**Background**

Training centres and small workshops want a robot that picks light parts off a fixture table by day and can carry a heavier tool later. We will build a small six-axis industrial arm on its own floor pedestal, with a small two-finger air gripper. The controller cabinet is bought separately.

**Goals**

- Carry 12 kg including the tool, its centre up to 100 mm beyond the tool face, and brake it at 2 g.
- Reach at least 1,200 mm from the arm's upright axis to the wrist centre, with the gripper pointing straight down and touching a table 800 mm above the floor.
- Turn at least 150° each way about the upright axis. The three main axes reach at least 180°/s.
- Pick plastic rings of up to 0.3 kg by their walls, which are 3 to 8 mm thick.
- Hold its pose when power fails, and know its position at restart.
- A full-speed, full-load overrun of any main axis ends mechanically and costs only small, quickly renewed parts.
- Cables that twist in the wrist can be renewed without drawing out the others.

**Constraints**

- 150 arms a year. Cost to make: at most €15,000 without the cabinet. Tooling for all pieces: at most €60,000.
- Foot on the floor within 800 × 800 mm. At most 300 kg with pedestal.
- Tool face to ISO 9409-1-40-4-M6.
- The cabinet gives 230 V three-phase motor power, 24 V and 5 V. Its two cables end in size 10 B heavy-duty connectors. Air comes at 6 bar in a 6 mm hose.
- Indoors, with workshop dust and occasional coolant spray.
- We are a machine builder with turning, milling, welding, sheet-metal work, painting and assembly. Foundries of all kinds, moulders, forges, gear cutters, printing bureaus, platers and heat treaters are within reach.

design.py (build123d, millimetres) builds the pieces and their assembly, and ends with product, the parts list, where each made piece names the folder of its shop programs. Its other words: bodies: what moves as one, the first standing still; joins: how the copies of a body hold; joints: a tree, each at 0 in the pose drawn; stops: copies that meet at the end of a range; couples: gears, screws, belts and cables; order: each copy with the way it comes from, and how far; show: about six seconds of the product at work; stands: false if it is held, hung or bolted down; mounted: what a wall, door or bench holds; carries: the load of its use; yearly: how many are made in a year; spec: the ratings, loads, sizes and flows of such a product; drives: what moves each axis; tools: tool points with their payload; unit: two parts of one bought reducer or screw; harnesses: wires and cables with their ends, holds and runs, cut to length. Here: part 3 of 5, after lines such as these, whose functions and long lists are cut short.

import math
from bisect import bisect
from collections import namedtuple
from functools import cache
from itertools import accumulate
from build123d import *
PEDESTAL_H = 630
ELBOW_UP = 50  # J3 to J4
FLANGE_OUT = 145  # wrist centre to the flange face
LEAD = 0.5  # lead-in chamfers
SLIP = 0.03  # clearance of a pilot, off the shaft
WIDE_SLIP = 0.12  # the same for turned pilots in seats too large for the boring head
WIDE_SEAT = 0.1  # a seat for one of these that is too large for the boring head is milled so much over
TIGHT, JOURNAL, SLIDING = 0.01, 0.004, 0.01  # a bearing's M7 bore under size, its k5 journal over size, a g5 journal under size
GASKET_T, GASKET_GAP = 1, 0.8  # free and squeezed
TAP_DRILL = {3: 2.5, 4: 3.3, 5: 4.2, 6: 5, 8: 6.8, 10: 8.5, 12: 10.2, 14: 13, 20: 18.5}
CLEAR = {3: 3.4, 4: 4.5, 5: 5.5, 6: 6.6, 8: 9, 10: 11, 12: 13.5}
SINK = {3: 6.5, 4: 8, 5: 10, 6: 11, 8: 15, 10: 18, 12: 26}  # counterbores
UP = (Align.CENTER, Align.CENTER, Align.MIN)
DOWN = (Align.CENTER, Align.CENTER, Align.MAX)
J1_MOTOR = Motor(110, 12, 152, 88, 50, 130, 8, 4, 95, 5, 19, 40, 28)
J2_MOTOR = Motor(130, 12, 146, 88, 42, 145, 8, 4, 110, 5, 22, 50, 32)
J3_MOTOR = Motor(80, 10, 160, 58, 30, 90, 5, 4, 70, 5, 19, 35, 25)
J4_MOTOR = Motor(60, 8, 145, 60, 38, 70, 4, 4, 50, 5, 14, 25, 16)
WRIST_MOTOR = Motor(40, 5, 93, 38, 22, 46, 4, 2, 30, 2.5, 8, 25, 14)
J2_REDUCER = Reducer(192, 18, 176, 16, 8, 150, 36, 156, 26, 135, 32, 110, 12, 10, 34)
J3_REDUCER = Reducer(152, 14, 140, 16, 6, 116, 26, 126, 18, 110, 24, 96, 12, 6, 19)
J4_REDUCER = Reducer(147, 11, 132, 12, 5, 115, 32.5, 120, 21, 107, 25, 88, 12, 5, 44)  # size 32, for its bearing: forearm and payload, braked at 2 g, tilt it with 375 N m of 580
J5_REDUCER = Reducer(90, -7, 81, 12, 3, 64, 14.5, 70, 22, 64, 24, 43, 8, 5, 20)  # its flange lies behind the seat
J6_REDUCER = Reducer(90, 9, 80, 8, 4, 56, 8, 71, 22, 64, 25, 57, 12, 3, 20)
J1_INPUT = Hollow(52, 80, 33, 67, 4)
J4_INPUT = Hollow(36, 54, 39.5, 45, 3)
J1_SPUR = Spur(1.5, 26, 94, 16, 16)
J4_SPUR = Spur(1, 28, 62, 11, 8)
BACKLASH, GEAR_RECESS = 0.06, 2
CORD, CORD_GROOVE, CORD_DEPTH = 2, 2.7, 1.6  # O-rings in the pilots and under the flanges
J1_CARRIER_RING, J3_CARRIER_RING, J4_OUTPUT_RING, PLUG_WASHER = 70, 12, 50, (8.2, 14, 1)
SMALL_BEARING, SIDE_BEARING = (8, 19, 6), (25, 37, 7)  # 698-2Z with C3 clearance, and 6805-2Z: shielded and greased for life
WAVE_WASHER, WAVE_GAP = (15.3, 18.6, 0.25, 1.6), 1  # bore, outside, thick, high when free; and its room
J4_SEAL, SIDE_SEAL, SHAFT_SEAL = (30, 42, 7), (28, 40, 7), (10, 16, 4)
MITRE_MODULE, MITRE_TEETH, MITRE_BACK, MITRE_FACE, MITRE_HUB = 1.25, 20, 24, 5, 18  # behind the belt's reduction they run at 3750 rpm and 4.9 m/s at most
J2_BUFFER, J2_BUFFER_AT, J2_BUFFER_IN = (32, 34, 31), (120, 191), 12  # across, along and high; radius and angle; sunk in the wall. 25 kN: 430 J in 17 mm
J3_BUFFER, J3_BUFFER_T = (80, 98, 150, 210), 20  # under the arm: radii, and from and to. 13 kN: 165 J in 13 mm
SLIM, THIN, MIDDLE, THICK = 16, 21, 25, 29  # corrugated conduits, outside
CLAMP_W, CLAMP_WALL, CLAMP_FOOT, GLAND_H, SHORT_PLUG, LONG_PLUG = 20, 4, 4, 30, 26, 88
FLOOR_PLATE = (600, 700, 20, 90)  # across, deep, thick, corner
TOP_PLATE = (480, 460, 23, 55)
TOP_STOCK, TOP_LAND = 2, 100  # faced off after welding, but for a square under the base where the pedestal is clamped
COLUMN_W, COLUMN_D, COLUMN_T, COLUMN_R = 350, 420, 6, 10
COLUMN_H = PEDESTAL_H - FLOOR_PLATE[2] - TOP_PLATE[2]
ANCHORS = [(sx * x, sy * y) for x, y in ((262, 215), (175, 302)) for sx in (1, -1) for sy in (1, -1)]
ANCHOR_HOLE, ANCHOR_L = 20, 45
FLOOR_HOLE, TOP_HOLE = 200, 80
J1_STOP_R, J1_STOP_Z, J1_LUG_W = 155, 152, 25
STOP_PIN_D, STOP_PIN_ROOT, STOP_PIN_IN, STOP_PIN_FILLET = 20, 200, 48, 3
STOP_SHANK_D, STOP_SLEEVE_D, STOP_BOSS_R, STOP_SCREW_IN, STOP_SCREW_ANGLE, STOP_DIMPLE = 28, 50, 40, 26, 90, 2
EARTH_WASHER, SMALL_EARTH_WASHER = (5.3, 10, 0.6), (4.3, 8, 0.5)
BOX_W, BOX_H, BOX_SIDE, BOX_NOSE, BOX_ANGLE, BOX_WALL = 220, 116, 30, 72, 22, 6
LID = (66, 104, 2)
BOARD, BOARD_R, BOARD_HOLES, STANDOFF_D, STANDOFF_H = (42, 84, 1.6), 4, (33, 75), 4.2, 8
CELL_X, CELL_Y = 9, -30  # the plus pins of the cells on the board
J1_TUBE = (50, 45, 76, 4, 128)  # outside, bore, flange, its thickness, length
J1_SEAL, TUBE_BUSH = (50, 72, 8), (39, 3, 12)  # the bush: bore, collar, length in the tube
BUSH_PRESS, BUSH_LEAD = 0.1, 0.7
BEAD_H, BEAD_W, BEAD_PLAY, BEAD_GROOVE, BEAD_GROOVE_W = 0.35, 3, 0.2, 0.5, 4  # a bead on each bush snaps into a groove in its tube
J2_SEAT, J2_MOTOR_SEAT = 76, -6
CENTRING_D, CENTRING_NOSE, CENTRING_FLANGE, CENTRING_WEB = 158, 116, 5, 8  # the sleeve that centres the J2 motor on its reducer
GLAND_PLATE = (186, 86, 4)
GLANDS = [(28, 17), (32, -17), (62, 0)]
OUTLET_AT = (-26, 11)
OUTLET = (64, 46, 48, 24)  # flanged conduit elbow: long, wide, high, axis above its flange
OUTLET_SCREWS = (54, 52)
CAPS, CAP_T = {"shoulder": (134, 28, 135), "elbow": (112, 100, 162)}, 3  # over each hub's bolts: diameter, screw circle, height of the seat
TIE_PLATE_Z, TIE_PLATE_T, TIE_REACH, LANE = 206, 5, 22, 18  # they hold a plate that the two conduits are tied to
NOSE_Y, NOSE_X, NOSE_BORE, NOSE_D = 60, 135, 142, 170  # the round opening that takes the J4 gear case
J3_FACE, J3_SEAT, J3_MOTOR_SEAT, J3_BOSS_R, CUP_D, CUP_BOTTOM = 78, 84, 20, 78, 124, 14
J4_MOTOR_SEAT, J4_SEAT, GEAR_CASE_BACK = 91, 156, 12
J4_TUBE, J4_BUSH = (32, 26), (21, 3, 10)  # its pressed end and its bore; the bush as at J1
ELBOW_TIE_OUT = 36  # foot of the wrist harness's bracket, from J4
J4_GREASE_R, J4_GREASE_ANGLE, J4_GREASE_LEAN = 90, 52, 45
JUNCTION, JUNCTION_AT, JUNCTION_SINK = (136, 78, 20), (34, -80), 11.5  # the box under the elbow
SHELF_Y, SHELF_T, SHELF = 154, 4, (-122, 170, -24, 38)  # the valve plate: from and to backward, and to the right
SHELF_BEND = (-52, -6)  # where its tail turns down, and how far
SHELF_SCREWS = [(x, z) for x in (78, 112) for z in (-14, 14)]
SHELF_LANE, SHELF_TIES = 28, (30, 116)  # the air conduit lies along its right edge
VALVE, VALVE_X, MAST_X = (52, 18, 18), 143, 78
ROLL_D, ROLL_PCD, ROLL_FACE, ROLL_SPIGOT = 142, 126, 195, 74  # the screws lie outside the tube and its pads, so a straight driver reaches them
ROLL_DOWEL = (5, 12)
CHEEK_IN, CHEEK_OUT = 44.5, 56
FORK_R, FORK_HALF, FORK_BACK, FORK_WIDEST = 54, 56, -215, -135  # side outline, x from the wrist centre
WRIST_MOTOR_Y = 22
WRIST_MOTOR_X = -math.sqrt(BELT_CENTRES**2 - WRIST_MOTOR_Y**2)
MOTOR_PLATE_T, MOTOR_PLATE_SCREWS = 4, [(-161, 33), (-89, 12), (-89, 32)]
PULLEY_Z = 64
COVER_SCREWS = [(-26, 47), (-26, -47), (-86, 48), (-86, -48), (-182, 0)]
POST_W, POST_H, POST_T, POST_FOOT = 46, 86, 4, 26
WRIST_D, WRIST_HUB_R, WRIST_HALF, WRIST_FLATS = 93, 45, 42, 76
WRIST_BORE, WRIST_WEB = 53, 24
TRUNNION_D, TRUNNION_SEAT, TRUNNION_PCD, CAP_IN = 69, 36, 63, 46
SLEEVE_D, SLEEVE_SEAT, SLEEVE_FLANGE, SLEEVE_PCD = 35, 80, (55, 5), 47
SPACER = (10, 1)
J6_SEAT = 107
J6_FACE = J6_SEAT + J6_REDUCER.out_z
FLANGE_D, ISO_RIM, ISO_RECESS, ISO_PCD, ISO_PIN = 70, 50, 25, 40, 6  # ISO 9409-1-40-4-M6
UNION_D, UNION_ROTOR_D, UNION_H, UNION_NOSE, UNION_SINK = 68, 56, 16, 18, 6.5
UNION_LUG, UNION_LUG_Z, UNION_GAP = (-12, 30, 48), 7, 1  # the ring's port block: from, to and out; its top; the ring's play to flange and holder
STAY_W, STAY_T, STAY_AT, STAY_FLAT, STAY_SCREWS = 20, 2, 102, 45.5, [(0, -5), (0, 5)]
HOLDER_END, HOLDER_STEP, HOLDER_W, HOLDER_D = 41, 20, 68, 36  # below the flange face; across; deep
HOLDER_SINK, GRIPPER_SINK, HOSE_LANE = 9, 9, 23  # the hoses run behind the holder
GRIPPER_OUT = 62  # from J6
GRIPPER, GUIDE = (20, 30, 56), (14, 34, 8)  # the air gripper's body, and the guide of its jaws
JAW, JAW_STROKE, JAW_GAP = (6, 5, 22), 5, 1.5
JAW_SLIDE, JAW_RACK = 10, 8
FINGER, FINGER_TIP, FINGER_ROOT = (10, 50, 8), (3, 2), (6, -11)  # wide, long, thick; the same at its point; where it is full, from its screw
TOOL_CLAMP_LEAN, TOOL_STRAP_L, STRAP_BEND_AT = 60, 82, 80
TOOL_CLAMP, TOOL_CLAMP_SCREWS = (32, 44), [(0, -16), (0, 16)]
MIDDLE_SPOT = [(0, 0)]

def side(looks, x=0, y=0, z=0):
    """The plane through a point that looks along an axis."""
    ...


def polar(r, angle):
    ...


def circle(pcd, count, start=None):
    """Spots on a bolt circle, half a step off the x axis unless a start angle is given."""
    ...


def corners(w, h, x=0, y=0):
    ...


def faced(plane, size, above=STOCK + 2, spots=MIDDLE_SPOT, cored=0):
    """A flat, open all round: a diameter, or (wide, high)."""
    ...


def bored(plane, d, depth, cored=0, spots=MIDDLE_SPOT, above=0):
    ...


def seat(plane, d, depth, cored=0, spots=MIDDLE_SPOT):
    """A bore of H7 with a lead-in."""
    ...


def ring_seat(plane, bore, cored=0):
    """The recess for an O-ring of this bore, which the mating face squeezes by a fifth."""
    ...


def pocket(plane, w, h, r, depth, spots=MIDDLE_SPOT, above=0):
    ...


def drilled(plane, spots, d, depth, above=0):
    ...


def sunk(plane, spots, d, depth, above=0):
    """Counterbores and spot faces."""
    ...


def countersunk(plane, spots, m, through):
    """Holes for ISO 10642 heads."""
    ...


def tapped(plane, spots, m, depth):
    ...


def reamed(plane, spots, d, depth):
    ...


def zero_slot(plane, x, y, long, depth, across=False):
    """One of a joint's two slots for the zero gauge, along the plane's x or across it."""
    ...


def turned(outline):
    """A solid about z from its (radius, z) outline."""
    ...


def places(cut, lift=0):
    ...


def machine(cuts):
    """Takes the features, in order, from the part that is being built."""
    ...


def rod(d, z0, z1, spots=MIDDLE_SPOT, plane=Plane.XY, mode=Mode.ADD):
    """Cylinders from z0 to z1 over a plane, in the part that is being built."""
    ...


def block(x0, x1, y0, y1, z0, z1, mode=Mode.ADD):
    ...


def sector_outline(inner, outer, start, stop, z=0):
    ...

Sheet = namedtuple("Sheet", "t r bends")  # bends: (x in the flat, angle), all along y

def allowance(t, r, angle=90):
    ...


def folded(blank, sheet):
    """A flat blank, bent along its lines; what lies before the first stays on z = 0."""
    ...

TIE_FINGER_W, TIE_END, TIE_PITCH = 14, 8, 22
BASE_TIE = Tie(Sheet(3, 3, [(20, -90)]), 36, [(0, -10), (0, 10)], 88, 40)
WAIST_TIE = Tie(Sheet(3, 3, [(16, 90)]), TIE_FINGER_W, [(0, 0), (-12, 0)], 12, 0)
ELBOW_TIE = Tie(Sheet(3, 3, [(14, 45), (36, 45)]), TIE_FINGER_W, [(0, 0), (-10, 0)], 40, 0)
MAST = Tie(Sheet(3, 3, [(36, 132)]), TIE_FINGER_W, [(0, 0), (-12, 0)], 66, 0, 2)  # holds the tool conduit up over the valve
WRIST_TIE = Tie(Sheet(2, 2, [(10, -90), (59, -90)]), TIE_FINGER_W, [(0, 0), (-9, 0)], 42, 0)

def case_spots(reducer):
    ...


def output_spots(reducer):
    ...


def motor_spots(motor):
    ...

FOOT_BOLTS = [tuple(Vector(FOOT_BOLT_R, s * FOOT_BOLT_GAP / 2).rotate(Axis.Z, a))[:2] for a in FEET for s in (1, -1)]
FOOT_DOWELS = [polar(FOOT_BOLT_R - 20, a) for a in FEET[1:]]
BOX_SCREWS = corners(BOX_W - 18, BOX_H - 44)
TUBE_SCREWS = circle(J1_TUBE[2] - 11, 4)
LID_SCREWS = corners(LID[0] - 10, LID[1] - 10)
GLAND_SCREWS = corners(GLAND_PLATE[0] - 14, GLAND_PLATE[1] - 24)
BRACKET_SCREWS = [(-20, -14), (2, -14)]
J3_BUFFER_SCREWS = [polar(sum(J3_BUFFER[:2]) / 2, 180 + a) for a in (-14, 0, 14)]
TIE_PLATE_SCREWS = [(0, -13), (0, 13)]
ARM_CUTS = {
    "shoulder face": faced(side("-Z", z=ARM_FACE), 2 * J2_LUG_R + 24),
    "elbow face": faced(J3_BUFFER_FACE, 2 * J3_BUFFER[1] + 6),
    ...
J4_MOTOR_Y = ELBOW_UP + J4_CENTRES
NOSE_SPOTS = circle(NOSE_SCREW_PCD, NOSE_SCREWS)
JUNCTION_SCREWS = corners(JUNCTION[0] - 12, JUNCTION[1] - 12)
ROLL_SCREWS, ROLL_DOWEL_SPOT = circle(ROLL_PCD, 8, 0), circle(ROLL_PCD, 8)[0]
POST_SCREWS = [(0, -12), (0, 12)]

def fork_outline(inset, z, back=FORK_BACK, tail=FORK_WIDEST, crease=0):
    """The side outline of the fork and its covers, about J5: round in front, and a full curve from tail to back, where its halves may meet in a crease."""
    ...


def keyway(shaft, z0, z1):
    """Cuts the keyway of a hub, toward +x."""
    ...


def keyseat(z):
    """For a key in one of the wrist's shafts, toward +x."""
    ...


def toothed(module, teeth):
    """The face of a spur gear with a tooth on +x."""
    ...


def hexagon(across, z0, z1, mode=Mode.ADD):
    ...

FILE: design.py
def make_gland(conduit):
    """Straight conduit fitting, M20 x 1.5."""
    with BuildPart() as gland:
        hexagon(max(conduit + 4, 24), 0, 7)
        add(turned([(0, -8), (10, -8), (10, 0), (conduit / 2 + 1.5, 0), (conduit / 2 + 1.5, 7), (conduit / 2 + 3, 9), (conduit / 2 + 3, GLAND_H - 2), (conduit / 2 + 1.5, GLAND_H), (0, GLAND_H)]))
        rod(min(conduit - 3, 16), -8, GLAND_H, mode=Mode.SUBTRACT)
        rod(conduit, 9, GLAND_H, mode=Mode.SUBTRACT)
    return gland.part


def make_outlet():
    """Flanged conduit elbow; the conduit leaves toward -x."""
    long, wide, high, axis = OUTLET
    mouth = side("-X", -long / 2, 0, axis)
    with BuildPart() as outlet:  # the gasket that it is sold with is drawn as part of the flange
        Box(long, wide, high, align=UP)
        fillet(outlet.edges().filter_by(Axis.Y).group_by(Axis.Z)[-1].sort_by(Axis.X)[-1], 30)
        chamfer([e for s in (0, -1) for e in outlet.faces().sort_by(Axis.Y)[s].edges() if e.center().Z > 1 and e.center().X > 1 - long / 2], 3)
        with BuildSketch():
            RectangleRounded(long, OUTLET_SCREWS[1] + 8, 4)
        extrude(amount=4)
        rod(THICK + 7, 0, 14, plane=mouth)
        rod(SINK[4], 4, high, corners(*OUTLET_SCREWS), mode=Mode.SUBTRACT)
        rod(CLEAR[4], 0, 4, corners(*OUTLET_SCREWS), mode=Mode.SUBTRACT)
        with BuildPart(mode=Mode.SUBTRACT) as room:
            Box(long - 6, wide - 8, high - 3, align=UP)
            fillet(room.edges().filter_by(Axis.Y).group_by(Axis.Z)[-1].sort_by(Axis.X)[-1], 27)
        rod(THICK, -4, 14, plane=mouth, mode=Mode.SUBTRACT)
    return outlet.part


def clamp_axis(conduit):
    return conduit / 2 + CLAMP_WALL


def clamp_screws(conduit, one_foot=False):
    y = clamp_axis(conduit) + 4.5
    return [(0, -y - 10 if one_foot else y), (0, -y)]


def make_clamp(conduit, one_foot=False):
    """Conduit clamp with a hinged lid; the conduit runs along x."""
    half, screws = clamp_axis(conduit), clamp_screws(conduit, one_foot)
    with BuildPart() as clamp:
        Box(CLAMP_W, 2 * half, 2 * half, align=UP)
        fillet(clamp.edges().filter_by(Axis.X).group_by(Axis.Z)[-1], conduit / 3)
        for _, y in screws:
            block(-CLAMP_W / 2, CLAMP_W / 2, 0, y + math.copysign(4.5, y), 0, CLAMP_FOOT)
        rod(8, -6, 6, [(s * (half - 3.5), 2 * half - 3) for s in (1, -1)], Plane.YZ)  # hinge and latch
        rod(CLEAR[4], 0, CLAMP_FOOT, screws, mode=Mode.SUBTRACT)
        rod(conduit, -CLAMP_W, CLAMP_W, plane=side("+X", z=half), mode=Mode.SUBTRACT)
    return clamp.part


def make_tool_clamp():
    """Block clamp for the conduit's end."""
    long, wide = TOOL_CLAMP
    with BuildPart() as clamp:
        Box(long, wide, clamp_axis(THIN) + wide / 2, align=UP)
        fillet(clamp.edges().filter_by(Axis.X).group_by(Axis.Z)[-1], wide / 2 - 2)
        rod(SINK[4], CLAMP_FOOT, wide, TOOL_CLAMP_SCREWS, mode=Mode.SUBTRACT)
        rod(CLEAR[4], 0, CLAMP_FOOT, TOOL_CLAMP_SCREWS, mode=Mode.SUBTRACT)
        rod(THIN, -long, long, plane=side("+X", z=clamp_axis(THIN)), mode=Mode.SUBTRACT)
    return clamp.part


def make_clip():
    """Open conduit clip, held by one screw in its floor."""
    with BuildPart() as clip:
        Box(CLAMP_W, MIDDLE + 10, 34, align=UP)
        rod(MIDDLE, -CLAMP_W, CLAMP_W, plane=side("+X", z=24), mode=Mode.SUBTRACT)
        with Locations((0, 0, 36)):  # lead-in between the horns
            Box(CLAMP_W, 20, 20, rotation=(45, 0, 0), mode=Mode.SUBTRACT)
        with Locations((0, 0, 14)):
            CounterBoreHole(CLEAR[4] / 2, SINK[4] / 2, 14 - CLAMP_FOOT)
    return clip.part


VALVE_SCREWS = [(-2, 0), (14, 0)]
VALVE_PORTS = {"P": side("-X", VALVE[0] / 2 - 14, SHELF_LANE, 12), "A": side("+Z", -21, 0, VALVE[2] + 6), "B": side("+Z", -12, 0, VALVE[2] + 6), "coil": side("-X", VALVE[0] / 2 - 6, 16, 10)}


def make_valve():
    with BuildPart() as valve:
        Box(*VALVE, align=UP)
        chamfer(valve.edges().filter_by(Axis.X), 1)
        for name in "AB":  # push-in fittings
            rod(8, -7, 0, plane=VALVE_PORTS[name])
        rod(11, -18, 0, plane=VALVE_PORTS["P"])  # the inlet's elbow
        rod(9, 0, SHELF_LANE, plane=side("+Y", VALVE[0] / 2 - 1.5, 0, VALVE_PORTS["P"].origin.Z))
        with Locations(VALVE_PORTS["coil"]), Locations((-2, 0)):
            Box(12, 8, 6, align=DOWN)
        with Locations(side("+X", VALVE[0] / 2, 0, VALVE[2] / 2)), Locations((-4, 4), (4, -4)):  # silencers
            Cone(4, 2.5, 20, align=UP)
        rod(CLEAR[3], 0, VALVE[2], VALVE_SCREWS, mode=Mode.SUBTRACT)
    return valve.part


UNION_FACE = side("+Z", z=UNION_H)
UNION_THREADS = {"holder": tapped(UNION_FACE, circle(ISO_PCD, 2), 5, 11), "strap": tapped(side("-Z", 0, UNION_LUG[2] - 6, UNION_LUG_Z), [(-5, 0), (5, 0)], 4, UNION_H - UNION_GAP - UNION_LUG_Z),
                 "stay": tapped(side("+X", STAY_FLAT, 0, UNION_H / 2), [spot[::-1] for spot in STAY_SCREWS], 4, 9.5)}
UNION_INLETS = [side("+Y", x, UNION_LUG[2] + 5, UNION_LUG_Z + 3.5) for x in (17, 25.5)]
UNION_OUTLETS = [side("+Y", HOSE_LANE, y, UNION_H + z) for y, z in ((15, 6), (6, 15))]


def make_union_rotor():
    """Its face toward the robot is ISO 9409-1-40-4-M6. The two air ways and their seals are left out, and its bearing is drawn as a collar"""
    with BuildPart() as rotor:
        add(make_round(Round(-4, [(ISO_RECESS - SLIP, 0), (UNION_ROTOR_D, UNION_H), (ISO_RECESS - SLIP, UNION_H + UNION_NOSE)])))
        rod(UNION_ROTOR_D + 4, 6, 10)
        for port in UNION_OUTLETS:  # elbow fittings
            rod(7, -10, 0, plane=port)
            rod(8, UNION_H, port.origin.Z + 4, [(HOSE_LANE, port.origin.Y - 10.5)])
        machine({**screw_holes(UNION_FACE, circle(ISO_PCD, 4), 6, UNION_H, UNION_SINK), "dowel hole": reamed(side("-Z"), [(ISO_PCD / 2, 0)], ISO_PIN, 6), "holder screws": UNION_THREADS["holder"]})
    return rotor.part


def make_union_ring():
    low, high = UNION_GAP, UNION_H - UNION_GAP
    with BuildPart() as ring:
        rod(UNION_D, low, high)
        chamfer(ring.edges().filter_by(GeomType.CIRCLE), 1.5)
        block(*UNION_LUG[:2], 0, UNION_LUG[2], UNION_LUG_Z, high)
        block(0, STAY_FLAT, -STAY_W / 2, STAY_W / 2, low + 2, high - 2)
        for port in UNION_INLETS:  # push-in fittings
            rod(7, -6, 0, plane=port)
        rod(UNION_ROTOR_D + 0.1, low, high, mode=Mode.SUBTRACT)
        rod(UNION_ROTOR_D + 4.2, 5.9, 10.1, mode=Mode.SUBTRACT)
        machine({name: UNION_THREADS[name] for name in ("strap", "stay")})
    return ring.part


GRIPPER_SCREWS = tapped(side("-Z"), [(0, -9), (0, 9)], 4, 10)
GRIPPER_PORTS = [side("-X", -8, -HOSE_LANE, z) for z in (7, 16)]
JAW_SCREW = tapped(side("+Y", 0, JAW[1], GRIPPER[2] + JAW[2] - FINGER_ROOT[0]), MIDDLE_SPOT, 3, JAW[1])


def make_gripper():
    """Its back is z = 0; the jaws slide along y in the guide on its front."""
    front = GRIPPER[2]
    with BuildPart() as gripper:
        Box(*GRIPPER, align=UP)
        chamfer(gripper.edges().filter_by(Axis.Z), 1.5)
        with Locations((0, 0, front)):
            Box(*GUIDE, align=UP)
        for s in (1, -1):
            y0, y1 = s * JAW_GAP / 2, s * (JAW_GAP / 2 + JAW_SLIDE + JAW_STROKE)
            block(-5.05, 5.05, y0, y1, front + 1.95, front + 6.05, Mode.SUBTRACT)
            block(s * 1.95, s * 5.05, -s * JAW_RACK, y0 + s * (JAW_RACK + JAW_STROKE + 0.1), front - 2.05, front + 2, Mode.SUBTRACT)
            block(-JAW[0] / 2 - 0.05, JAW[0] / 2 + 0.05, y0, y1, front + 6, front + GUIDE[2], Mode.SUBTRACT)
        rod(3, 0, front - 3, [(0, GRIPPER[1] / 2 - 0.6), (-GRIPPER[0] / 2 + 0.6, 0)], mode=Mode.SUBTRACT)  # switch grooves
        rod(3, -4, 0, [(-5.5, 0), (5.5, 0)], side("+Y", 0, GRIPPER[1] / 2, 37), Mode.SUBTRACT)  # side mounting holes
        for port in GRIPPER_PORTS:  # elbow fittings
            rod(7, -10, 0, plane=port)
            rod(8, GRIPPER[1] / 2, HOSE_LANE + 4, plane=side("-Y", 2, 0, port.origin.Z))
        machine({"screws": GRIPPER_SCREWS})
    return gripper.part


def make_jaw():
    front = GRIPPER[2]
    with BuildPart() as jaw:
        block(-5, 5, 0, JAW_SLIDE, front + 2, front + 6)
        block(-JAW[0] / 2, JAW[0] / 2, 0, JAW[1], front + 6, front + JAW[2])
        block(2, 5, 0, JAW_RACK, front - 2, front + 2)
        block(2, 5, -JAW_RACK, 0, front - 2, front + 1.5)  # its rack runs under the other jaw; teeth and pinion are left out
        rod(JAW_SCREW.size, -JAW[1], 0, plane=JAW_SCREW.plane, mode=Mode.SUBTRACT)
    return jaw.part


# ---------------------------------------------------------------- Turned pieces
# From z = start upward, the outside and the bore as steps of (diameter, where it ends); root: the fillet behind the first step outside.
# grooves: square ones, each as (diameter of the face, diameter of the floor, from, to).
Round = namedtuple("Round", "start outside inside lead root grooves", defaults=((), LEAD, 0, ()))

def stepped(start, steps, lead, way):
    """One side of a turned piece as (radius, z), with a lead-in on every corner that stands out; way is 1 outside and -1 inside."""
    points, z0 = [], start
    for k, (d, z1) in enumerate(steps):
        before, after = (way * (d - steps[j][0]) / 2 if 0 <= j < len(steps) else 9 for j in (k - 1, k + 1))
        a, b = min(lead, before), min(lead, after)
        points += [(d / 2 - way * a, z0), (d / 2, z0 + a)] if a > 0 else [(d / 2, z0)]
        points += [(d / 2, z1 - b), (d / 2 - way * b, z1)] if b > 0 else [(d / 2, z1)]
        z0 = z1
    return list(dict.fromkeys((round(r, 3), round(z, 3)) for r, z in points))


def make_round(shape, cuts=None):
    bore = stepped(shape.start, shape.inside, shape.lead, -1) or [(0, shape.start), (0, shape.outside[-1][1])]
    with BuildPart() as piece:
        with BuildSketch(Plane.XZ) as half:
            Polygon(*stepped(shape.start, shape.outside, shape.lead, 1), *bore[::-1], align=None)
            if shape.root:
                fillet(half.vertices().sort_by_distance((shape.outside[1][0] / 2, shape.outside[0][1]))[0], shape.root)
            for face, floor, z0, z1 in shape.grooves:
                with Locations((min(face, floor) / 2, z0)):
                    Rectangle(abs(face - floor) / 2, z1 - z0, align=Align.MIN, mode=Mode.SUBTRACT)
        revolve(axis=Axis.Z)
        machine(cuts or {})
    return piece.part


def screw_holes(plane, spots, m, through, sink=0):
    return {**({"counterbores": sunk(plane, spots, SINK[m], sink)} if sink else {}), "screw holes": drilled(plane.offset(-sink), spots, CLEAR[m], through - sink + 0.3)}


def snap_bush(bush, tube_bore, collar):
    """Its shank is pressed into the tube, and ends in a bead with a square back."""
    bore, thick, long = bush
    bead = tube_bore + 2 * BEAD_H
    return Round(-long, [(bead, 0), (collar, thick)], [(bore, thick)], BUSH_LEAD, grooves=[(bead, tube_bore + BUSH_PRESS, BEAD_W - long, 0)])


def bead_grooves(bush, tube_bore, start, end):
    """One inside each mouth of a cable tube."""
    land = bush[2] - BEAD_W - BEAD_PLAY
    return [(tube_bore, tube_bore + 2 * BEAD_GROOVE, z, z + BEAD_GROOVE_W) for z in (start + land, end - land - BEAD_GROOVE_W)]


J1_TUBE_ROUND = Round(-J1_TUBE[3], [(J1_TUBE[2], 0), (J1_TUBE[0] - SLIP, J1_TUBE[4])], [(J1_TUBE[1], J1_TUBE[4])], 0.8, grooves=bead_grooves(TUBE_BUSH, J1_TUBE[1], -J1_TUBE[3], J1_TUBE[4]))
J1_TUBE_CUTS = screw_holes(side("-Z", z=-J1_TUBE[3]), TUBE_SCREWS, 4, J1_TUBE[3])
BUSH_ROUND = snap_bush(TUBE_BUSH, J1_TUBE[1], J1_TUBE[0] - 1)
J4_TUBE_L = ROLL_FACE - J4_MOTOR_SEAT
J4_TUBE_ROUND = Round(0, [(J4_TUBE[0] + 0.06, GEAR_CASE_BACK), (J4_SEAL[0], J4_TUBE_L)], [(J4_TUBE[1], J4_TUBE_L)], 0.4, grooves=bead_grooves(J4_BUSH, J4_TUBE[1], 0, J4_TUBE_L))  # pressed in
J4_BUSH_ROUND = snap_bush(J4_BUSH, J4_TUBE[1], J4_SEAL[0] - 1)
STOP_PIN_ROUND = Round(LEAD - STOP_PIN_IN, [(STOP_SHANK_D - 2 * SLIP, -STOP_PIN_FILLET), (STOP_PIN_D, STOP_PIN_ROOT - J1_STOP_Z - 2)], root=STOP_PIN_FILLET)
STOP_PIN_CUTS = {"dimple": sunk(side("+X", STOP_SHANK_D / 2, 0, -STOP_SCREW_IN), MIDDLE_SPOT, CLEAR[8], STOP_DIMPLE)}
STOP_SLEEVE_ROUND = Round(-STOP_PIN_IN, [(STOP_SLEEVE_D + 0.05, 0)], [(STOP_SHANK_D, 0)], 0.8)  # pressed in
STOP_SLEEVE_CUTS = screw_holes(side("+X", STOP_SLEEVE_D / 2 + LEAD, 0, -STOP_SCREW_IN), MIDDLE_SPOT, 8, (STOP_SLEEVE_D - STOP_SHANK_D) / 2 + 2)


def wheel_round(spur, hollow):
    top = spur.width - GEAR_RECESS
    return Round(-GEAR_RECESS, [(spur.module * (spur.wheel + 2), top)], [(hollow.end_d, 0), (hollow.bore, top)], 0.4)


def wheel_cuts(spur, hollow):
    top = spur.width - GEAR_RECESS
    return screw_holes(side("+Z", z=top), circle(hollow.pcd, 6), hollow.screw, top, 7 if spur is J1_SPUR else 0)


def pinion_round(spur, motor):
    top = spur.hub_l + spur.width + 3
    return Round(0, [(spur.module * (spur.pinion - 3), spur.hub_l), (spur.module * (spur.pinion + 2), top)], [(motor.shaft, top)], 0.4)


def pinion_cuts(spur, motor):
    hub = pinion_round(spur, motor).outside[0][0]
    return {"set screw": tapped(side("+X", hub / 2, 0, spur.hub_l * 0.6), MIDDLE_SPOT, 4, (hub - motor.shaft) / 2)}


def make_gear(shape, cuts, module, teeth, shaft=0):
    with BuildPart() as gear:
        add(make_round(shape, cuts))
        extrude(Pos(0, 0, shape.start - 1) * toothed(module, teeth), amount=60, dir=(0, 0, 1), mode=Mode.INTERSECT)
        if shaft:
            keyway(shaft, -1, 60)
    return gear.part


def make_wheel(spur, hollow):
    return make_gear(wheel_round(spur, hollow), wheel_cuts(spur, hollow), spur.module, spur.wheel)


def make_pinion(spur, motor):
    return make_gear(pinion_round(spur, motor), pinion_cuts(spur, motor), spur.module, spur.pinion, motor.shaft)


# The sleeve's seats for the J2 reducer and motor are bored in one chucking, as are the cup's at J3: on h7 spigots the two run within 0.02. Its nose is free in the turret.
CENTRING_FLOOR = J2_SEAT - J2_REDUCER.rear - 2
CENTRING_ROUND = Round(J2_MOTOR_SEAT + 0.2, [(CENTRING_NOSE, CENTRING_FLOOR - CENTRING_WEB), (CENTRING_D - WIDE_SLIP, J2_SEAT - CENTRING_FLANGE), (J2_REDUCER.od, J2_SEAT)],
                       [(J2_MOTOR.pilot + 1.5, J2_MOTOR_SEAT + 1.4), (J2_MOTOR.pilot, CENTRING_FLOOR), (J2_REDUCER.rear_d, J2_SEAT)], 0.3)
CENTRING_CUTS = {**screw_holes(side("+Z", z=J2_SEAT), case_spots(J2_REDUCER), 8, CENTRING_FLANGE),
                 "grease ways": drilled(side("+Z", z=CENTRING_FLOOR), circle((CENTRING_NOSE + J2_REDUCER.rear_d) / 2, 6), CLEAR[8], CENTRING_WEB + 0.3)}
CUP_ROUND = Round(J3_MOTOR_SEAT, [(CUP_D - 12, 46), (CUP_D - WIDE_SLIP, J3_FACE), (J3_REDUCER.od, J3_SEAT)],
                  [(J3_MOTOR.pilot + 2 * CORD_GROOVE, J3_MOTOR_SEAT + CORD_DEPTH), (J3_MOTOR.pilot, J3_MOTOR_SEAT + CUP_BOTTOM), (100, J3_SEAT - J3_REDUCER.rear - 1), (J3_REDUCER.rear_d, J3_SEAT)])
CUP_CUTS = {**screw_holes(side("+Z", z=J3_SEAT), case_spots(J3_REDUCER), 6, J3_SEAT - J3_FACE), "motor screws": tapped(side("-Z", z=J3_MOTOR_SEAT), motor_spots(J3_MOTOR), 5, 10)}

# The gear case's z is along J4, from the housing's nose; its x is up.
CASE_BACK, CASE_FRONT = side("-Z", J4_MOTOR_Y - NOSE_Y, 0, J4_MOTOR_SEAT - NOSE_X), side("+Z", ELBOW_UP - NOSE_Y, 0, J4_SEAT - NOSE_X)
ELBOW_TIE_FACE = Plane((ELBOW_UP - NOSE_Y, ELBOW_TIE_OUT, J4_MOTOR_SEAT - NOSE_X), (0, -1, 0), (0, 0, -1))
GEAR_ROOM = J4_SEAT - J4_MOTOR_SEAT - GEAR_CASE_BACK
GEAR_CASE_ROUND = Round(J4_MOTOR_SEAT - NOSE_X, [(NOSE_BORE - 2, -18), (NOSE_BORE - WIDE_SLIP, 0), (NOSE_D, J4_SEAT - NOSE_X)], (), 1)
J4_PORTS = {port: (Plane(CASE_FRONT.location * Rot(0, 0, s * J4_GREASE_ANGLE) * Pos(J4_GREASE_R, 0) * Rot(0, J4_GREASE_LEAN, 0) * Pos(0, 0, -9)), m) for port, s, m in (("inlet", -1, 6), ("outlet", 1, 8))}
GEAR_CASE_CUTS = {
    "reducer seat": seat(CASE_FRONT, J4_REDUCER.rear_d + WIDE_SEAT, J4_REDUCER.rear + 1),
    "gear room": bored(CASE_FRONT.offset(-J4_REDUCER.rear - 1), 100, GEAR_ROOM - J4_REDUCER.rear - 1),
    "tube seat": seat(CASE_FRONT.offset(-GEAR_ROOM), J4_TUBE[0], GEAR_CASE_BACK + 0.5),
    "reducer screws": tapped(CASE_FRONT, case_spots(J4_REDUCER), J4_REDUCER.screw, 16),
    **screw_holes(side("+Z", z=J4_SEAT - NOSE_X), NOSE_SPOTS, 6, J4_SEAT - NOSE_X, 8),
    "motor O-ring": ring_seat(CASE_BACK, J4_MOTOR.pilot),
    "motor seat": seat(CASE_BACK.offset(-CORD_DEPTH), J4_MOTOR.pilot, J4_MOTOR.pilot_h + 1 - CORD_DEPTH),
    "pinion room": bored(CASE_BACK.offset(-J4_MOTOR.pilot_h - 1), 34, 25.5),
    "motor screws": tapped(CASE_BACK, motor_spots(J4_MOTOR), 4, 8),
    "tie screws": tapped(ELBOW_TIE_FACE, ELBOW_TIE.screws, 4, 8.5),
    "zero slot": zero_slot(CASE_FRONT, J4_REDUCER.od / 2 + 12, 0, 24, 3),
    **{f"J4 grease {port}{what}": cut for port, (face, m) in J4_PORTS.items() for what, cut in (
        (" seat", sunk(face, MIDDLE_SPOT, SINK[8], 0, 12)), ("", tapped(face, MIDDLE_SPOT, m, 11)), (" way", drilled(face, MIDDLE_SPOT, TAP_DRILL[6], 52)))},
}

J4_FACE = J4_SEAT + J4_REDUCER.out_z
J4_SEAL_X = J4_FACE + 5
ROLL_ROUND = Round(J4_FACE - 3, [(ROLL_D, ROLL_FACE), (ROLL_SPIGOT - SLIP, ROLL_FACE + 5)],
                   [(J4_REDUCER.out_d, J4_FACE), (J4_OUTPUT_RING + 2 * CORD, J4_FACE + CORD_DEPTH), (J4_SEAL[1] - 4, J4_SEAL_X), (J4_SEAL[1], ROLL_FACE + 5)])
ROLL_SINK = 6
ROLL_CUTS = {**screw_holes(side("+Z", z=ROLL_FACE), output_spots(J4_REDUCER), J4_REDUCER.out_screw, ROLL_FACE - J4_FACE, ROLL_SINK), "forearm screws": tapped(side("+Z", z=ROLL_FACE), ROLL_SCREWS, 6, 20),
             "dowel hole": reamed(side("+Z", z=ROLL_FACE), [ROLL_DOWEL_SPOT], ROLL_DOWEL[0], 7), "zero slot": zero_slot(side("-Z", z=ROLL_ROUND.start), ROLL_D / 2 + 3, 0, 10, 10)}

# Both wrist shafts are measured from the wrist centre, where the mitre gears' cones meet.
SHAFT_D, BEARING_OD, BEARING_W = SMALL_BEARING
FIRST_BEARING = MITRE_BACK + SPACER[1]
CROSS_BEARINGS = (FIRST_BEARING, PULLEY_Z - SPACER[1] - BEARING_W)
DRIVE_BEARINGS = (FIRST_BEARING, SLEEVE_SEAT + SLEEVE_FLANGE[1] - BEARING_W)
SHAFT_START, CROSS_END, DRIVE_END = 12, PULLEY_Z + 21, J6_SEAT - 4
SIDE_BEARING_Z = CAP_IN + SIDE_SEAL[2] + 0.5


def bearing_bores(bearings):
    """H7 seats. The first bearing takes the gear's thrust; the second slides, and a wave washer behind it preloads the pair."""
    return [(BEARING_OD, bearings[0] + BEARING_W), (SHAFT_SEAL[1], bearings[1] - WAVE_GAP), (BEARING_OD, bearings[1] + BEARING_W)]


def shaft_round(bearings, end):
    return Round(SHAFT_START, [(SHAFT_D - 0.01, MITRE_BACK), (SHAFT_D + JOURNAL, bearings[0] + BEARING_W), (SHAFT_SEAL[0], bearings[1]), (SHAFT_D + JOURNAL, bearings[1] + BEARING_W + LEAD), (SHAFT_D - 0.01, end)], (), 0.3)


# The J5 reducer locates the wrist, so the side bearing slides on the trunnion.
TRUNNION_ROUND = Round(FIRST_BEARING, [(30, TRUNNION_SEAT - 5), (WRIST_BORE - SLIP, TRUNNION_SEAT), (TRUNNION_D, WRIST_HALF), (SIDE_SEAL[0], SIDE_BEARING_Z - 0.5),
                                       (SIDE_BEARING[0] - SLIDING, CROSS_BEARINGS[1] + BEARING_W)], bearing_bores(CROSS_BEARINGS), 0.3)
TRUNNION_CUTS = screw_holes(side("+Z", z=WRIST_HALF), circle(TRUNNION_PCD, 6), 3, WRIST_HALF - TRUNNION_SEAT)
CAP_TOP = CHEEK_OUT - J5_REDUCER.flange
CAP_ROUND = Round(CAP_IN, [(J5_REDUCER.front_d - SLIP, CHEEK_OUT), (J5_REDUCER.od, CAP_TOP)],
                  [(SIDE_SEAL[1], CAP_IN + SIDE_SEAL[2]), (SIDE_BEARING[1] - TIGHT, SIDE_BEARING_Z + SIDE_BEARING[2]), (SIDE_BEARING[1] - 3, CAP_TOP - 1.5), (SIDE_BEARING[0] + 0.4, CAP_TOP)], 0.4)
CAP_CUTS = screw_holes(side("+Z", z=CAP_TOP), case_spots(J5_REDUCER), 3, CAP_TOP - CHEEK_OUT)
SLEEVE_TOP = SLEEVE_SEAT + SLEEVE_FLANGE[1]
SLEEVE_ROUND = Round(FIRST_BEARING, [(SLEEVE_D - SLIP, SLEEVE_SEAT), (SLEEVE_FLANGE[0], SLEEVE_TOP)], bearing_bores(DRIVE_BEARINGS), 0.3)
SLEEVE_CUTS = screw_holes(side("+Z", z=SLEEVE_TOP), circle(SLEEVE_PCD, 4), 4, SLEEVE_FLANGE[1])
CROSS_ROUND, DRIVE_ROUND = shaft_round(CROSS_BEARINGS, CROSS_END), shaft_round(DRIVE_BEARINGS, DRIVE_END)
CROSS_CUTS = {"gear keyseat": keyseat(MITRE_BACK - 5.5), "pulley keyseat": keyseat(PULLEY_Z + 5)}
DRIVE_CUTS = {"gear keyseat": CROSS_CUTS["gear keyseat"], "reducer keyseat": keyseat(DRIVE_END - 7)}

FLANGE_T = FLANGE_OUT - J6_FACE
FLANGE_FACE = side("+Z", z=FLANGE_T)
FLANGE_ROUND = Round(-2, [(FLANGE_D, 6.5), (ISO_RIM - 0.02, FLANGE_T)], [(J6_REDUCER.out_d, 0), (16, FLANGE_T - 6), (ISO_RECESS, FLANGE_T)])
FLANGE_CUTS = {**screw_holes(side("+Z", z=6.5), output_spots(J6_REDUCER), 3, 6.5, 3.5), "tool screws": tapped(FLANGE_FACE, circle(ISO_PCD, 4), 6, FLANGE_T + 2),
               "dowel hole": reamed(FLANGE_FACE, [(ISO_PCD / 2, 0)], ISO_PIN, 7), "zero slot": zero_slot(side("+Z", z=6.5), 0, -FLANGE_D / 2 - 2, 10, 3.5, True)}

# ---------------------------------------------------------------- Milled pieces
Slab = namedtuple("Slab", "x0 x1 y0 y1 z0 z1 r")


def slab_outline(slab):
    with BuildSketch() as outline, Locations(((slab.x0 + slab.x1) / 2, (slab.y0 + slab.y1) / 2)):
        RectangleRounded(slab.x1 - slab.x0, slab.y1 - slab.y0, slab.r)
    return outline.sketch


def make_slab(slab, cuts, outline=None):
    with BuildPart() as piece:
        with BuildSketch(Plane.XY.offset(slab.z0)):
            add(outline or slab_outline(slab))
        extrude(amount=slab.z1 - slab.z0)
        machine(cuts)
    return piece.part


def finger_outline():
    half = [(FINGER_TIP[0] / 2, FINGER_SLAB.y0), (FINGER_SLAB.x1, FINGER_ROOT[1]), (FINGER_SLAB.x1, FINGER_SLAB.y1)]
    with BuildSketch() as outline:
        Polygon(*half, *((-x, y) for x, y in half[::-1]), align=None)
        fillet(outline.vertices(), FINGER_SLAB.r)
    return outline.sketch


HOLDER_SLAB = Slab(-HOLDER_D / 2, HOLDER_D / 2, -HOLDER_W / 2, GRIPPER_OUT + GRIPPER[0] / 2, UNION_H, HOLDER_END, 3)
HOLDER_CUTS = {
    "notch": pocket(side("+Z", ISO_RECESS / 2 - 24, 0, HOLDER_END), 48.1, ISO_RECESS + 0.1, 8.5, HOLDER_END - UNION_H + 0.5),
    "step": pocket(side("-Z", 0, HOLDER_W / 2 + 30, UNION_H), HOLDER_D + 24, 60, 11, HOLDER_STEP - UNION_H),
    **screw_holes(side("-Z", 0, GRIPPER_OUT, HOLDER_STEP), [(y, x) for x, y in GRIPPER_SCREWS.spots], GRIPPER_SCREWS.size, HOLDER_END - HOLDER_STEP, GRIPPER_SINK),
    **{f"union {name}": cut for name, cut in screw_holes(side("+Z", z=HOLDER_END), UNION_THREADS["holder"].spots, 5, HOLDER_END - UNION_H, HOLDER_SINK).items()},
}
FINGER_SLAB = Slab(-FINGER[0] / 2, FINGER[0] / 2, FINGER_ROOT[0] - FINGER[1], FINGER_ROOT[0], -JAW[1], FINGER[2] - JAW[1], 1)  # about its screw, z = 0 on the jaw
FINGER_TAPER = math.degrees(math.atan2(FINGER[2] - FINGER_TIP[1], FINGER_ROOT[1] - FINGER_SLAB.y0))
FINGER_CUTS = {"jaw slot": pocket(side("-Z", 0, 2, FINGER_SLAB.z0), JAW[0] + 0.1, 21, 2.2, JAW[1]),
               "taper": faced(Plane(Pos(0, FINGER_ROOT[1], FINGER_SLAB.z1) * Rot(FINGER_TAPER, 0, 0) * Pos(0, -17)), (FINGER[0] + 4, 40), FINGER[2] - FINGER_TIP[1])}
FINGER_HOLES = {"screw hole": countersunk(side("+Z", z=FINGER_SLAB.z1), MIDDLE_SPOT, JAW_SCREW.size, FINGER_SLAB.z1)}
J2_BUFFER_SLAB = Slab(-J2_BUFFER[0] / 2, J2_BUFFER[0] / 2, -J2_BUFFER[1] / 2, J2_BUFFER[1] / 2, -J2_BUFFER_IN, J2_BUFFER[2] - J2_BUFFER_IN, 3.5)
J2_BUFFER_CUTS = screw_holes(side("+Z", z=J2_BUFFER_SLAB.z1), MIDDLE_SPOT, 6, J2_BUFFER[2], J2_BUFFER[2] - 6)  # the head lies below the lug's path
JUNCTION_SLAB = Slab(-JUNCTION[0] / 2, JUNCTION[0] / 2, -JUNCTION[1] / 2, JUNCTION[1] / 2, 0, JUNCTION[2], 6)
INLET_FACE = Plane(Pos(27, 0, JUNCTION[2]) * Rot(0, 0, 180))
JUNCTION_CUTS = {
    **screw_holes(side("+Z", z=JUNCTION[2]), JUNCTION_SCREWS, 4, JUNCTION[2], JUNCTION_SINK),
    "counterbores": sunk(side("+Z", z=JUNCTION[2]), JUNCTION_SCREWS, SMALL_EARTH_WASHER[1] + 1, JUNCTION_SINK),
    "inlet": pocket(INLET_FACE, OUTLET[0] - 8, OUTLET[1] - 8, 6.5, 8),
    "inlet screws": tapped(INLET_FACE, corners(*OUTLET_SCREWS), 4, 9),
    "room": pocket(side("-Z"), JUNCTION[0] - 24, JUNCTION[1] - 12, 8.5, JUNCTION[2] - 7),
}


# ---------------------------------------------------------------- Plates, brackets and gaskets
def plate_blank(w, h, r, *holes, window=None, at=(0, 0)):
    """A rounded rectangle with holes, each (diameter, spots)."""
    with BuildSketch() as blank:
        with Locations(at):
            RectangleRounded(w, h, r) if r else Rectangle(w, h)
            if window:
                RectangleRounded(*window, mode=Mode.SUBTRACT)
        for d, spots in holes:
            with Locations(*spots):
                Circle(d / 2, mode=Mode.SUBTRACT)
    return blank.sketch


def make_sheet(blank, sheet, cuts=None):
    with BuildPart() as piece:
        add(folded(blank, sheet))
        machine(cuts or {})
    return piece.part


def flat(t):
    return Sheet(t, t, [])


def leg(sheet):
    """Where the flat's coordinates lie once the last bend is made."""
    place = Location()
    for x, angle in sheet.bends:
        half, pivot = allowance(sheet.t, sheet.r, angle) / 2, sheet.t + sheet.r if angle > 0 else -sheet.r
        place = place * Pos(x - half, 0, pivot) * Rot(0, -angle, 0) * Pos(-x - half, 0, -pivot)
    return place


def floor_plate_blank():
    return plate_blank(*FLOOR_PLATE[:2], FLOOR_PLATE[3], (ANCHOR_HOLE, ANCHORS), (FLOOR_HOLE, MIDDLE_SPOT))


def top_plate_blank():
    return plate_blank(*TOP_PLATE[:2], TOP_PLATE[3], (TOP_HOLE, MIDDLE_SPOT))


TOP_FACE = side("+Z", z=TOP_PLATE[2])
TOP_STRIPS = {"top face": (90, (TOP_PLATE[0] + 10, 190)), "right strip": (270, (TOP_PLATE[0] + 10, 190)), "rear strip": (180, (200, 210)), "front strip": (0, (200, 210))}
TOP_FACING = {name: faced(TOP_FACE, size, TOP_STOCK, [polar((TOP_LAND + min(size)) / 2, side)]) for name, (side, size) in TOP_STRIPS.items()}
TOP_CUTS = {"base bolts": tapped(TOP_FACE, FOOT_BOLTS, 12, TOP_PLATE[2] + 4), "dowel holes": reamed(TOP_FACE, [(x, -y) for x, y in FOOT_DOWELS], 8, 10)}
TOP_SHEET = flat(TOP_PLATE[2] + TOP_STOCK)
COLUMN_LEG, COLUMN_WEB = COLUMN_D / 2 - COLUMN_R - COLUMN_T, COLUMN_W - 2 * (COLUMN_R + COLUMN_T)
COLUMN_BEND = allowance(COLUMN_T, COLUMN_R)
COLUMN_SHEET = Sheet(COLUMN_T, COLUMN_R, [(COLUMN_LEG + COLUMN_BEND / 2, 90), (COLUMN_LEG + COLUMN_WEB + 1.5 * COLUMN_BEND, 90)])


def column_blank():
    long = 2 * (COLUMN_LEG + COLUMN_BEND) + COLUMN_WEB
    return plate_blank(long, COLUMN_H, 0, at=(long / 2, 0))


def lid_blank():
    return plate_blank(*LID[:2], 4, (CLEAR[4], LID_SCREWS))


LID_CUTS = {"standoff holes": drilled(side("+Z", z=LID[2]), corners(*BOARD_HOLES), STANDOFF_D, LID[2] + 1)}


def lid_gasket_blank():
    return plate_blank(*LID[:2], 4, (CLEAR[4], LID_SCREWS), window=(BOARD[0] + 4, BOARD[1] + 4, 5))


def box_gasket_blank():
    return plate_blank(BOX_W, BOX_H, 6, (CLEAR[5], BOX_SCREWS), window=(BOX_W - 38, BOX_H - 14, 6))


def junction_gasket_blank():
    return plate_blank(*JUNCTION[:2], 6, (CLEAR[4], JUNCTION_SCREWS), window=(JUNCTION[0] - 24, JUNCTION[1] - 14, 8))


def gland_gasket_blank():
    return plate_blank(*GLAND_PLATE[:2], 4, (CLEAR[5], GLAND_SCREWS), window=(GLAND_PLATE[0] - 30, GLAND_PLATE[1] - 16, 10))


def gland_plate_blank():
    with BuildSketch() as blank:
        add(plate_blank(*GLAND_PLATE[:2], 4, (CLEAR[5], GLAND_SCREWS)))
        with Locations(OUTLET_AT):
            RectangleRounded(OUTLET[0] - 6, OUTLET[1] - 8, 6, mode=Mode.SUBTRACT)
    return blank.sketch


GLAND_CUTS = {"glands": tapped(side("+Z", z=GLAND_PLATE[2]), GLANDS, 20, 8), "outlet screws": tapped(side("+Z", *OUTLET_AT, GLAND_PLATE[2]), corners(*OUTLET_SCREWS), 4, 6)}
BRACKET_T = 5
BRACKET_SHEET = Sheet(BRACKET_T, BRACKET_T, [(22, 18)])
BRACKET_CLAMPS = {MIDDLE: Pos(-8, 50, BRACKET_T), THICK: leg(BRACKET_SHEET) * Pos(56, 3, BRACKET_T)}
BRACKET_CUTS = {name: tapped(Plane(place), clamp_screws(d, d == MIDDLE), 4, BRACKET_T + 2) for name, (d, place) in zip(("upper screws", "lower screws"), BRACKET_CLAMPS.items())}


def bracket_blank():
    with BuildSketch() as blank:
        Polygon((-32, -28), (68, -28), (68, 34), (4, 34), (4, 64), (-20, 64), (-32, 40), align=None)
        fillet(blank.vertices(), 3)
        with Locations(*BRACKET_SCREWS):
            Circle(CLEAR[6] / 2, mode=Mode.SUBTRACT)
    return blank.sketch


# The valve plate: x backward, y to the robot's right. The valve stands on its tail.
SHELF_SHEET = Sheet(SHELF_T, SHELF_T, [SHELF_BEND])
SHELF_TAIL = leg(SHELF_SHEET) * Pos(0, 0, SHELF_T)
VALVE_PLACE, MAST_PLACE = SHELF_TAIL * Pos(VALVE_X, 0), SHELF_TAIL * Pos(MAST_X, 0)
SHELF_CUTS = {"valve screws": tapped(Plane(VALVE_PLACE), VALVE_SCREWS, 3, SHELF_T + 2), "mast screws": tapped(Plane(MAST_PLACE), MAST.screws, 4, SHELF_T + 2)}


def shelf_blank():
    x0, x1, y0, y1 = SHELF
    with BuildSketch() as blank:
        add(plate_blank(x1 - x0, y1 - y0, 6, (CLEAR[5], [(-x, z) for x, z in SHELF_SCREWS]), at=((x0 + x1) / 2, (y0 + y1) / 2)))
        with Locations(*[(x, 2 * SHELF_LANE - y1 - 2.5) for x in SHELF_TIES]):  # for the conduit's ties
            SlotOverall(12, 5, mode=Mode.SUBTRACT)
    return blank.sketch


POST_BEND = allowance(POST_T, POST_T)
POST_LEG, POST_WEB = POST_FOOT - 2 * POST_T, POST_H - 4 * POST_T
POST_SHEET = Sheet(POST_T, POST_T, [(POST_LEG - 9 + POST_BEND / 2, 90), (POST_LEG - 9 + POST_WEB + 1.5 * POST_BEND, -90)])  # x = 0 at its screws
POST_END = POST_SHEET.bends[1][0] + POST_BEND / 2 + 18
CLIP_FACE = Plane(leg(POST_SHEET) * Pos(POST_END - 8, 0, POST_T))
POST_CUTS = {"clip screw": tapped(CLIP_FACE, MIDDLE_SPOT, 4, POST_T + 2)}


def post_blank():
    with BuildSketch() as blank:
        add(plate_blank(POST_END + 9, POST_W, 3, (CLEAR[4], POST_SCREWS), at=((POST_END - 9) / 2, 0)))
        with Locations((POST_SHEET.bends[0][0] + 32, 0)), GridLocations(0, 8, 1, 3):
            SlotOverall(30, 5, mode=Mode.SUBTRACT)
    return blank.sketch


def tie_root(tie):
    """Where a tie bracket's finger begins in the flat."""
    return tie.sheet.bends[-1][0] + allowance(*tie.sheet[:2]) / 2 + 10


def tie_waist(tie, k=0):
    """Where a cable tie lies, counted from the finger's end."""
    return Pos(tie_root(tie), 0) * Rot(0, 0, tie.skew) * Pos(tie.finger - TIE_END - k * TIE_PITCH, 0)


def tie_blank(tie):
    start, stop = tie.screws[-1][0] - 6, tie_root(tie) + (12 if tie.skew else 2)
    with BuildSketch() as blank:
        add(plate_blank(stop - start, tie.wide, 2, (CLEAR[4], tie.screws), at=((start + stop) / 2, 0)))
        with Locations(tie_waist(tie)):
            with Locations((TIE_END, 0)):
                RectangleRounded(tie.finger + 2, TIE_FINGER_W, 2, align=(Align.MAX, Align.CENTER))
        with Locations(*[tie_waist(tie, k) for k in range(tie.ties)]), GridLocations(0, TIE_FINGER_W + 3, 1, 2):  # notches for the cable ties
            Circle(3.5, mode=Mode.SUBTRACT)
    return blank.sketch


def j3_buffer_blank():
    with BuildSketch() as blank:
        add(Face(sector_outline(*J3_BUFFER)))
        fillet(blank.vertices(), 2)
    return blank.sketch


J3_BUFFER_CUTS = screw_holes(side("+Z", z=J3_BUFFER_T), J3_BUFFER_SCREWS, 6, J3_BUFFER_T, J3_BUFFER_T / 2)


def cap_blank(name):
    with BuildSketch() as blank:
        Circle(CAPS[name][0] / 2)
    return blank.sketch


def cap_holes(name):
    return {"screw holes": countersunk(side("+Z", z=CAP_T), ARM_CUTS[f"{name} cap screws"].spots, 3, CAP_T)}


def tie_plate_blank():
    with BuildSketch() as blank:
        add(plate_blank(2 * TIE_REACH, 2 * LANE + 10, 3, at=(TIE_REACH - 8, 0)))
        with Locations((TIE_REACH, 0)):
            RectangleRounded(16, 2 * LANE - 10, 2, mode=Mode.SUBTRACT)
    return blank.sketch


TIE_PLATE_CUTS = {"screws": tapped(side("+Z", z=TIE_PLATE_T), TIE_PLATE_SCREWS, 5, TIE_PLATE_T + 2)}


def motor_plate_blank():
    with BuildSketch() as blank:
        add(plate_blank(74, 2 * WRIST_MOTOR_Y, 3, (WRIST_MOTOR.pilot + 0.2, [(WRIST_MOTOR_X, WRIST_MOTOR_Y)]), at=(-132, WRIST_MOTOR_Y)))
        add(plate_blank(20, 34, 3, at=(-91, WRIST_MOTOR_Y)))
        with Locations(*MOTOR_PLATE_SCREWS):  # slots to tension the belt
            SlotCenterToCenter(3, CLEAR[4], mode=Mode.SUBTRACT)
    return blank.sketch


MOTOR_PLATE_CUTS = {"motor screws": tapped(side("+Z", WRIST_MOTOR_X, WRIST_MOTOR_Y, MOTOR_PLATE_T), motor_spots(WRIST_MOTOR), 4, 6)}
STRAP_W, STRAP_T = 20, 4
STRAP_SCREWS = [(UNION_THREADS["strap"].plane.origin.Y, x) for x, _ in UNION_THREADS["strap"].spots]
STRAP_SHEET = Sheet(STRAP_T, STRAP_T, [(STRAP_BEND_AT, TOOL_CLAMP_LEAN)])
STRAP_END = STRAP_SHEET.bends[0][0] + TOOL_STRAP_L
STRAP_CLAMP = leg(STRAP_SHEET) * Pos(STRAP_END - TOOL_CLAMP[0] / 2, 0) * Rot(180, 0, 0)
STRAP_CUTS = {"clamp screws": tapped(Plane(STRAP_CLAMP), TOOL_CLAMP_SCREWS, 4, STRAP_T + 2)}

def strap_blank():
    start = STRAP_SCREWS[0][0] - 7
    with BuildSketch() as blank:
        add(plate_blank(STRAP_END - start, STRAP_W, 2, (CLEAR[4], STRAP_SCREWS), at=((STRAP_END + start) / 2, 0)))
        with Locations((STRAP_END - TOOL_CLAMP[0] / 2, 0)):
            RectangleRounded(*TOOL_CLAMP, 2)
    return blank.sketch


def stay_blank():
    span = FLANGE_OUT + UNION_H / 2 - STAY_AT
    return plate_blank(span + 10, STAY_W, 2, (CLEAR[4], [(x, y) for x in (0, span) for _, y in STAY_SCREWS]), at=(span / 2, 0))


def make_battery_board():
    pegs = [(s * CELL_X + x, CELL_Y + y) for s in (1, -1) for x, y in ((-6, 2.75), (6, 49.25))]  # of the two AA holders
    return make_sheet(plate_blank(*BOARD[:2], BOARD_R, (3.2, corners(*BOARD_HOLES)), (2.6, pegs)), flat(BOARD[2]))


def cover_gasket_blank():
    with BuildSketch() as blank:
        add(Face(fork_outline(0, 0)))
        add(Face(fork_outline(4, 0, FORK_BACK + 4)), mode=Mode.SUBTRACT)
        with Locations(COVER_SCREWS[4]):  # a tongue to the rear boss
            Rectangle(COVER_SCREWS[4][0] - FORK_BACK - 2, 8, align=(Align.MAX, Align.CENTER))
        with Locations(*COVER_SCREWS):
            Circle(5.5)
            Circle(CLEAR[3] / 2, mode=Mode.SUBTRACT)
    return blank.sketch


def make_j1_cable_tube():
    return make_round(J1_TUBE_ROUND, J1_TUBE_CUTS)


def make_tube_bush():
    return make_round(BUSH_ROUND)


def make_j1_stop_pin():
    return make_round(STOP_PIN_ROUND, STOP_PIN_CUTS)


def make_j1_stop_sleeve():
    return make_round(STOP_SLEEVE_ROUND, STOP_SLEEVE_CUTS)


def make_j2_centring_sleeve():
    return make_round(CENTRING_ROUND, CENTRING_CUTS)


def make_j2_buffer():
    return make_slab(J2_BUFFER_SLAB, J2_BUFFER_CUTS)


def make_j3_buffer():
    return make_sheet(j3_buffer_blank(), flat(J3_BUFFER_T), J3_BUFFER_CUTS)


def make_j4_tube_bush():
    return make_round(J4_BUSH_ROUND)


def make_j4_cable_tube():
    return make_round(J4_TUBE_ROUND)


def make_j1_centre_gear():
    return make_wheel(J1_SPUR, J1_INPUT)


def make_j4_gear():
    return make_wheel(J4_SPUR, J4_INPUT)


def make_j1_pinion():
    return make_pinion(J1_SPUR, J1_MOTOR)


def make_j4_pinion():
    return make_pinion(J4_SPUR, J4_MOTOR)


def make_j3_motor_cup():
    return make_round(CUP_ROUND, CUP_CUTS)


def make_j4_gear_case():
    return make_round(GEAR_CASE_ROUND, GEAR_CASE_CUTS)


def make_roll_flange():
    return make_round(ROLL_ROUND, ROLL_CUTS)


def make_trunnion():
    return make_round(TRUNNION_ROUND, TRUNNION_CUTS)


def make_bearing_cap():
    return make_round(CAP_ROUND, CAP_CUTS)


def make_bearing_sleeve():
    return make_round(SLEEVE_ROUND, SLEEVE_CUTS)


def make_cross_shaft():
    return make_round(CROSS_ROUND, CROSS_CUTS)


def make_drive_shaft():
    return make_round(DRIVE_ROUND, DRIVE_CUTS)


def make_tool_flange():
    return make_round(FLANGE_ROUND, FLANGE_CUTS)


def make_union_stay():
    return make_sheet(stay_blank(), flat(STAY_T))


def make_gripper_holder():
    return make_slab(HOLDER_SLAB, HOLDER_CUTS)


def make_finger():
    return make_slab(FINGER_SLAB, FINGER_CUTS | FINGER_HOLES, finger_outline())


def make_junction_box():
    return make_slab(JUNCTION_SLAB, JUNCTION_CUTS)


def make_floor_plate():
    return make_sheet(floor_plate_blank(), flat(FLOOR_PLATE[2]))


def make_top_plate():
    return make_sheet(top_plate_blank(), TOP_SHEET, TOP_FACING | TOP_CUTS)


def make_column_half():
    return make_sheet(column_blank(), COLUMN_SHEET)


def make_battery_lid():
    return make_sheet(lid_blank(), flat(LID[2]), LID_CUTS)


def make_lid_gasket():
    return make_sheet(lid_gasket_blank(), flat(GASKET_T))


def make_box_gasket():
    return make_sheet(box_gasket_blank(), flat(GASKET_T))


def make_junction_gasket():
    return make_sheet(junction_gasket_blank(), flat(GASKET_T))


def make_gland_gasket():
    return make_sheet(gland_gasket_blank(), flat(GASKET_T))


def make_cover_gasket():
    return make_sheet(cover_gasket_blank(), flat(GASKET_T))


def make_gland_plate():
    return make_sheet(gland_plate_blank(), flat(GLAND_PLATE[2]), GLAND_CUTS)


def make_conduit_bracket():
    return make_sheet(bracket_blank(), BRACKET_SHEET, BRACKET_CUTS)


def make_valve_plate():
    return make_sheet(shelf_blank(), SHELF_SHEET, SHELF_CUTS)


def make_conduit_mast():
    return make_sheet(tie_blank(MAST), MAST.sheet)


def make_conduit_post():
    return make_sheet(post_blank(), POST_SHEET, POST_CUTS)


def make_motor_plate():
    return make_sheet(motor_plate_blank(), flat(MOTOR_PLATE_T), MOTOR_PLATE_CUTS)


def make_base_tie_bracket():
    return make_sheet(tie_blank(BASE_TIE), BASE_TIE.sheet)


def make_waist_tie_bracket():
    return make_sheet(tie_blank(WAIST_TIE), WAIST_TIE.sheet)


def make_elbow_tie_bracket():
    return make_sheet(tie_blank(ELBOW_TIE), ELBOW_TIE.sheet)


def make_wrist_tie_bracket():
    return make_sheet(tie_blank(WRIST_TIE), WRIST_TIE.sheet)


def make_shoulder_cap():
    return make_sheet(cap_blank("shoulder"), flat(CAP_T), cap_holes("shoulder"))


def make_elbow_cap():
    return make_sheet(cap_blank("elbow"), flat(CAP_T), cap_holes("elbow"))


def make_tie_plate():
    return make_sheet(tie_plate_blank(), flat(TIE_PLATE_T), TIE_PLATE_CUTS)


def make_tool_strap():
    return make_sheet(strap_blank(), STRAP_SHEET, STRAP_CUTS)


# ---------------------------------------------------------------- Places
OVER = Rot(180, 0, 0)
TOP = Pos(0, 0, PEDESTAL_H - TOP_PLATE[2])
DOWELS = [TOP * place for place in places(TOP_CUTS["dowel holes"], -10)]
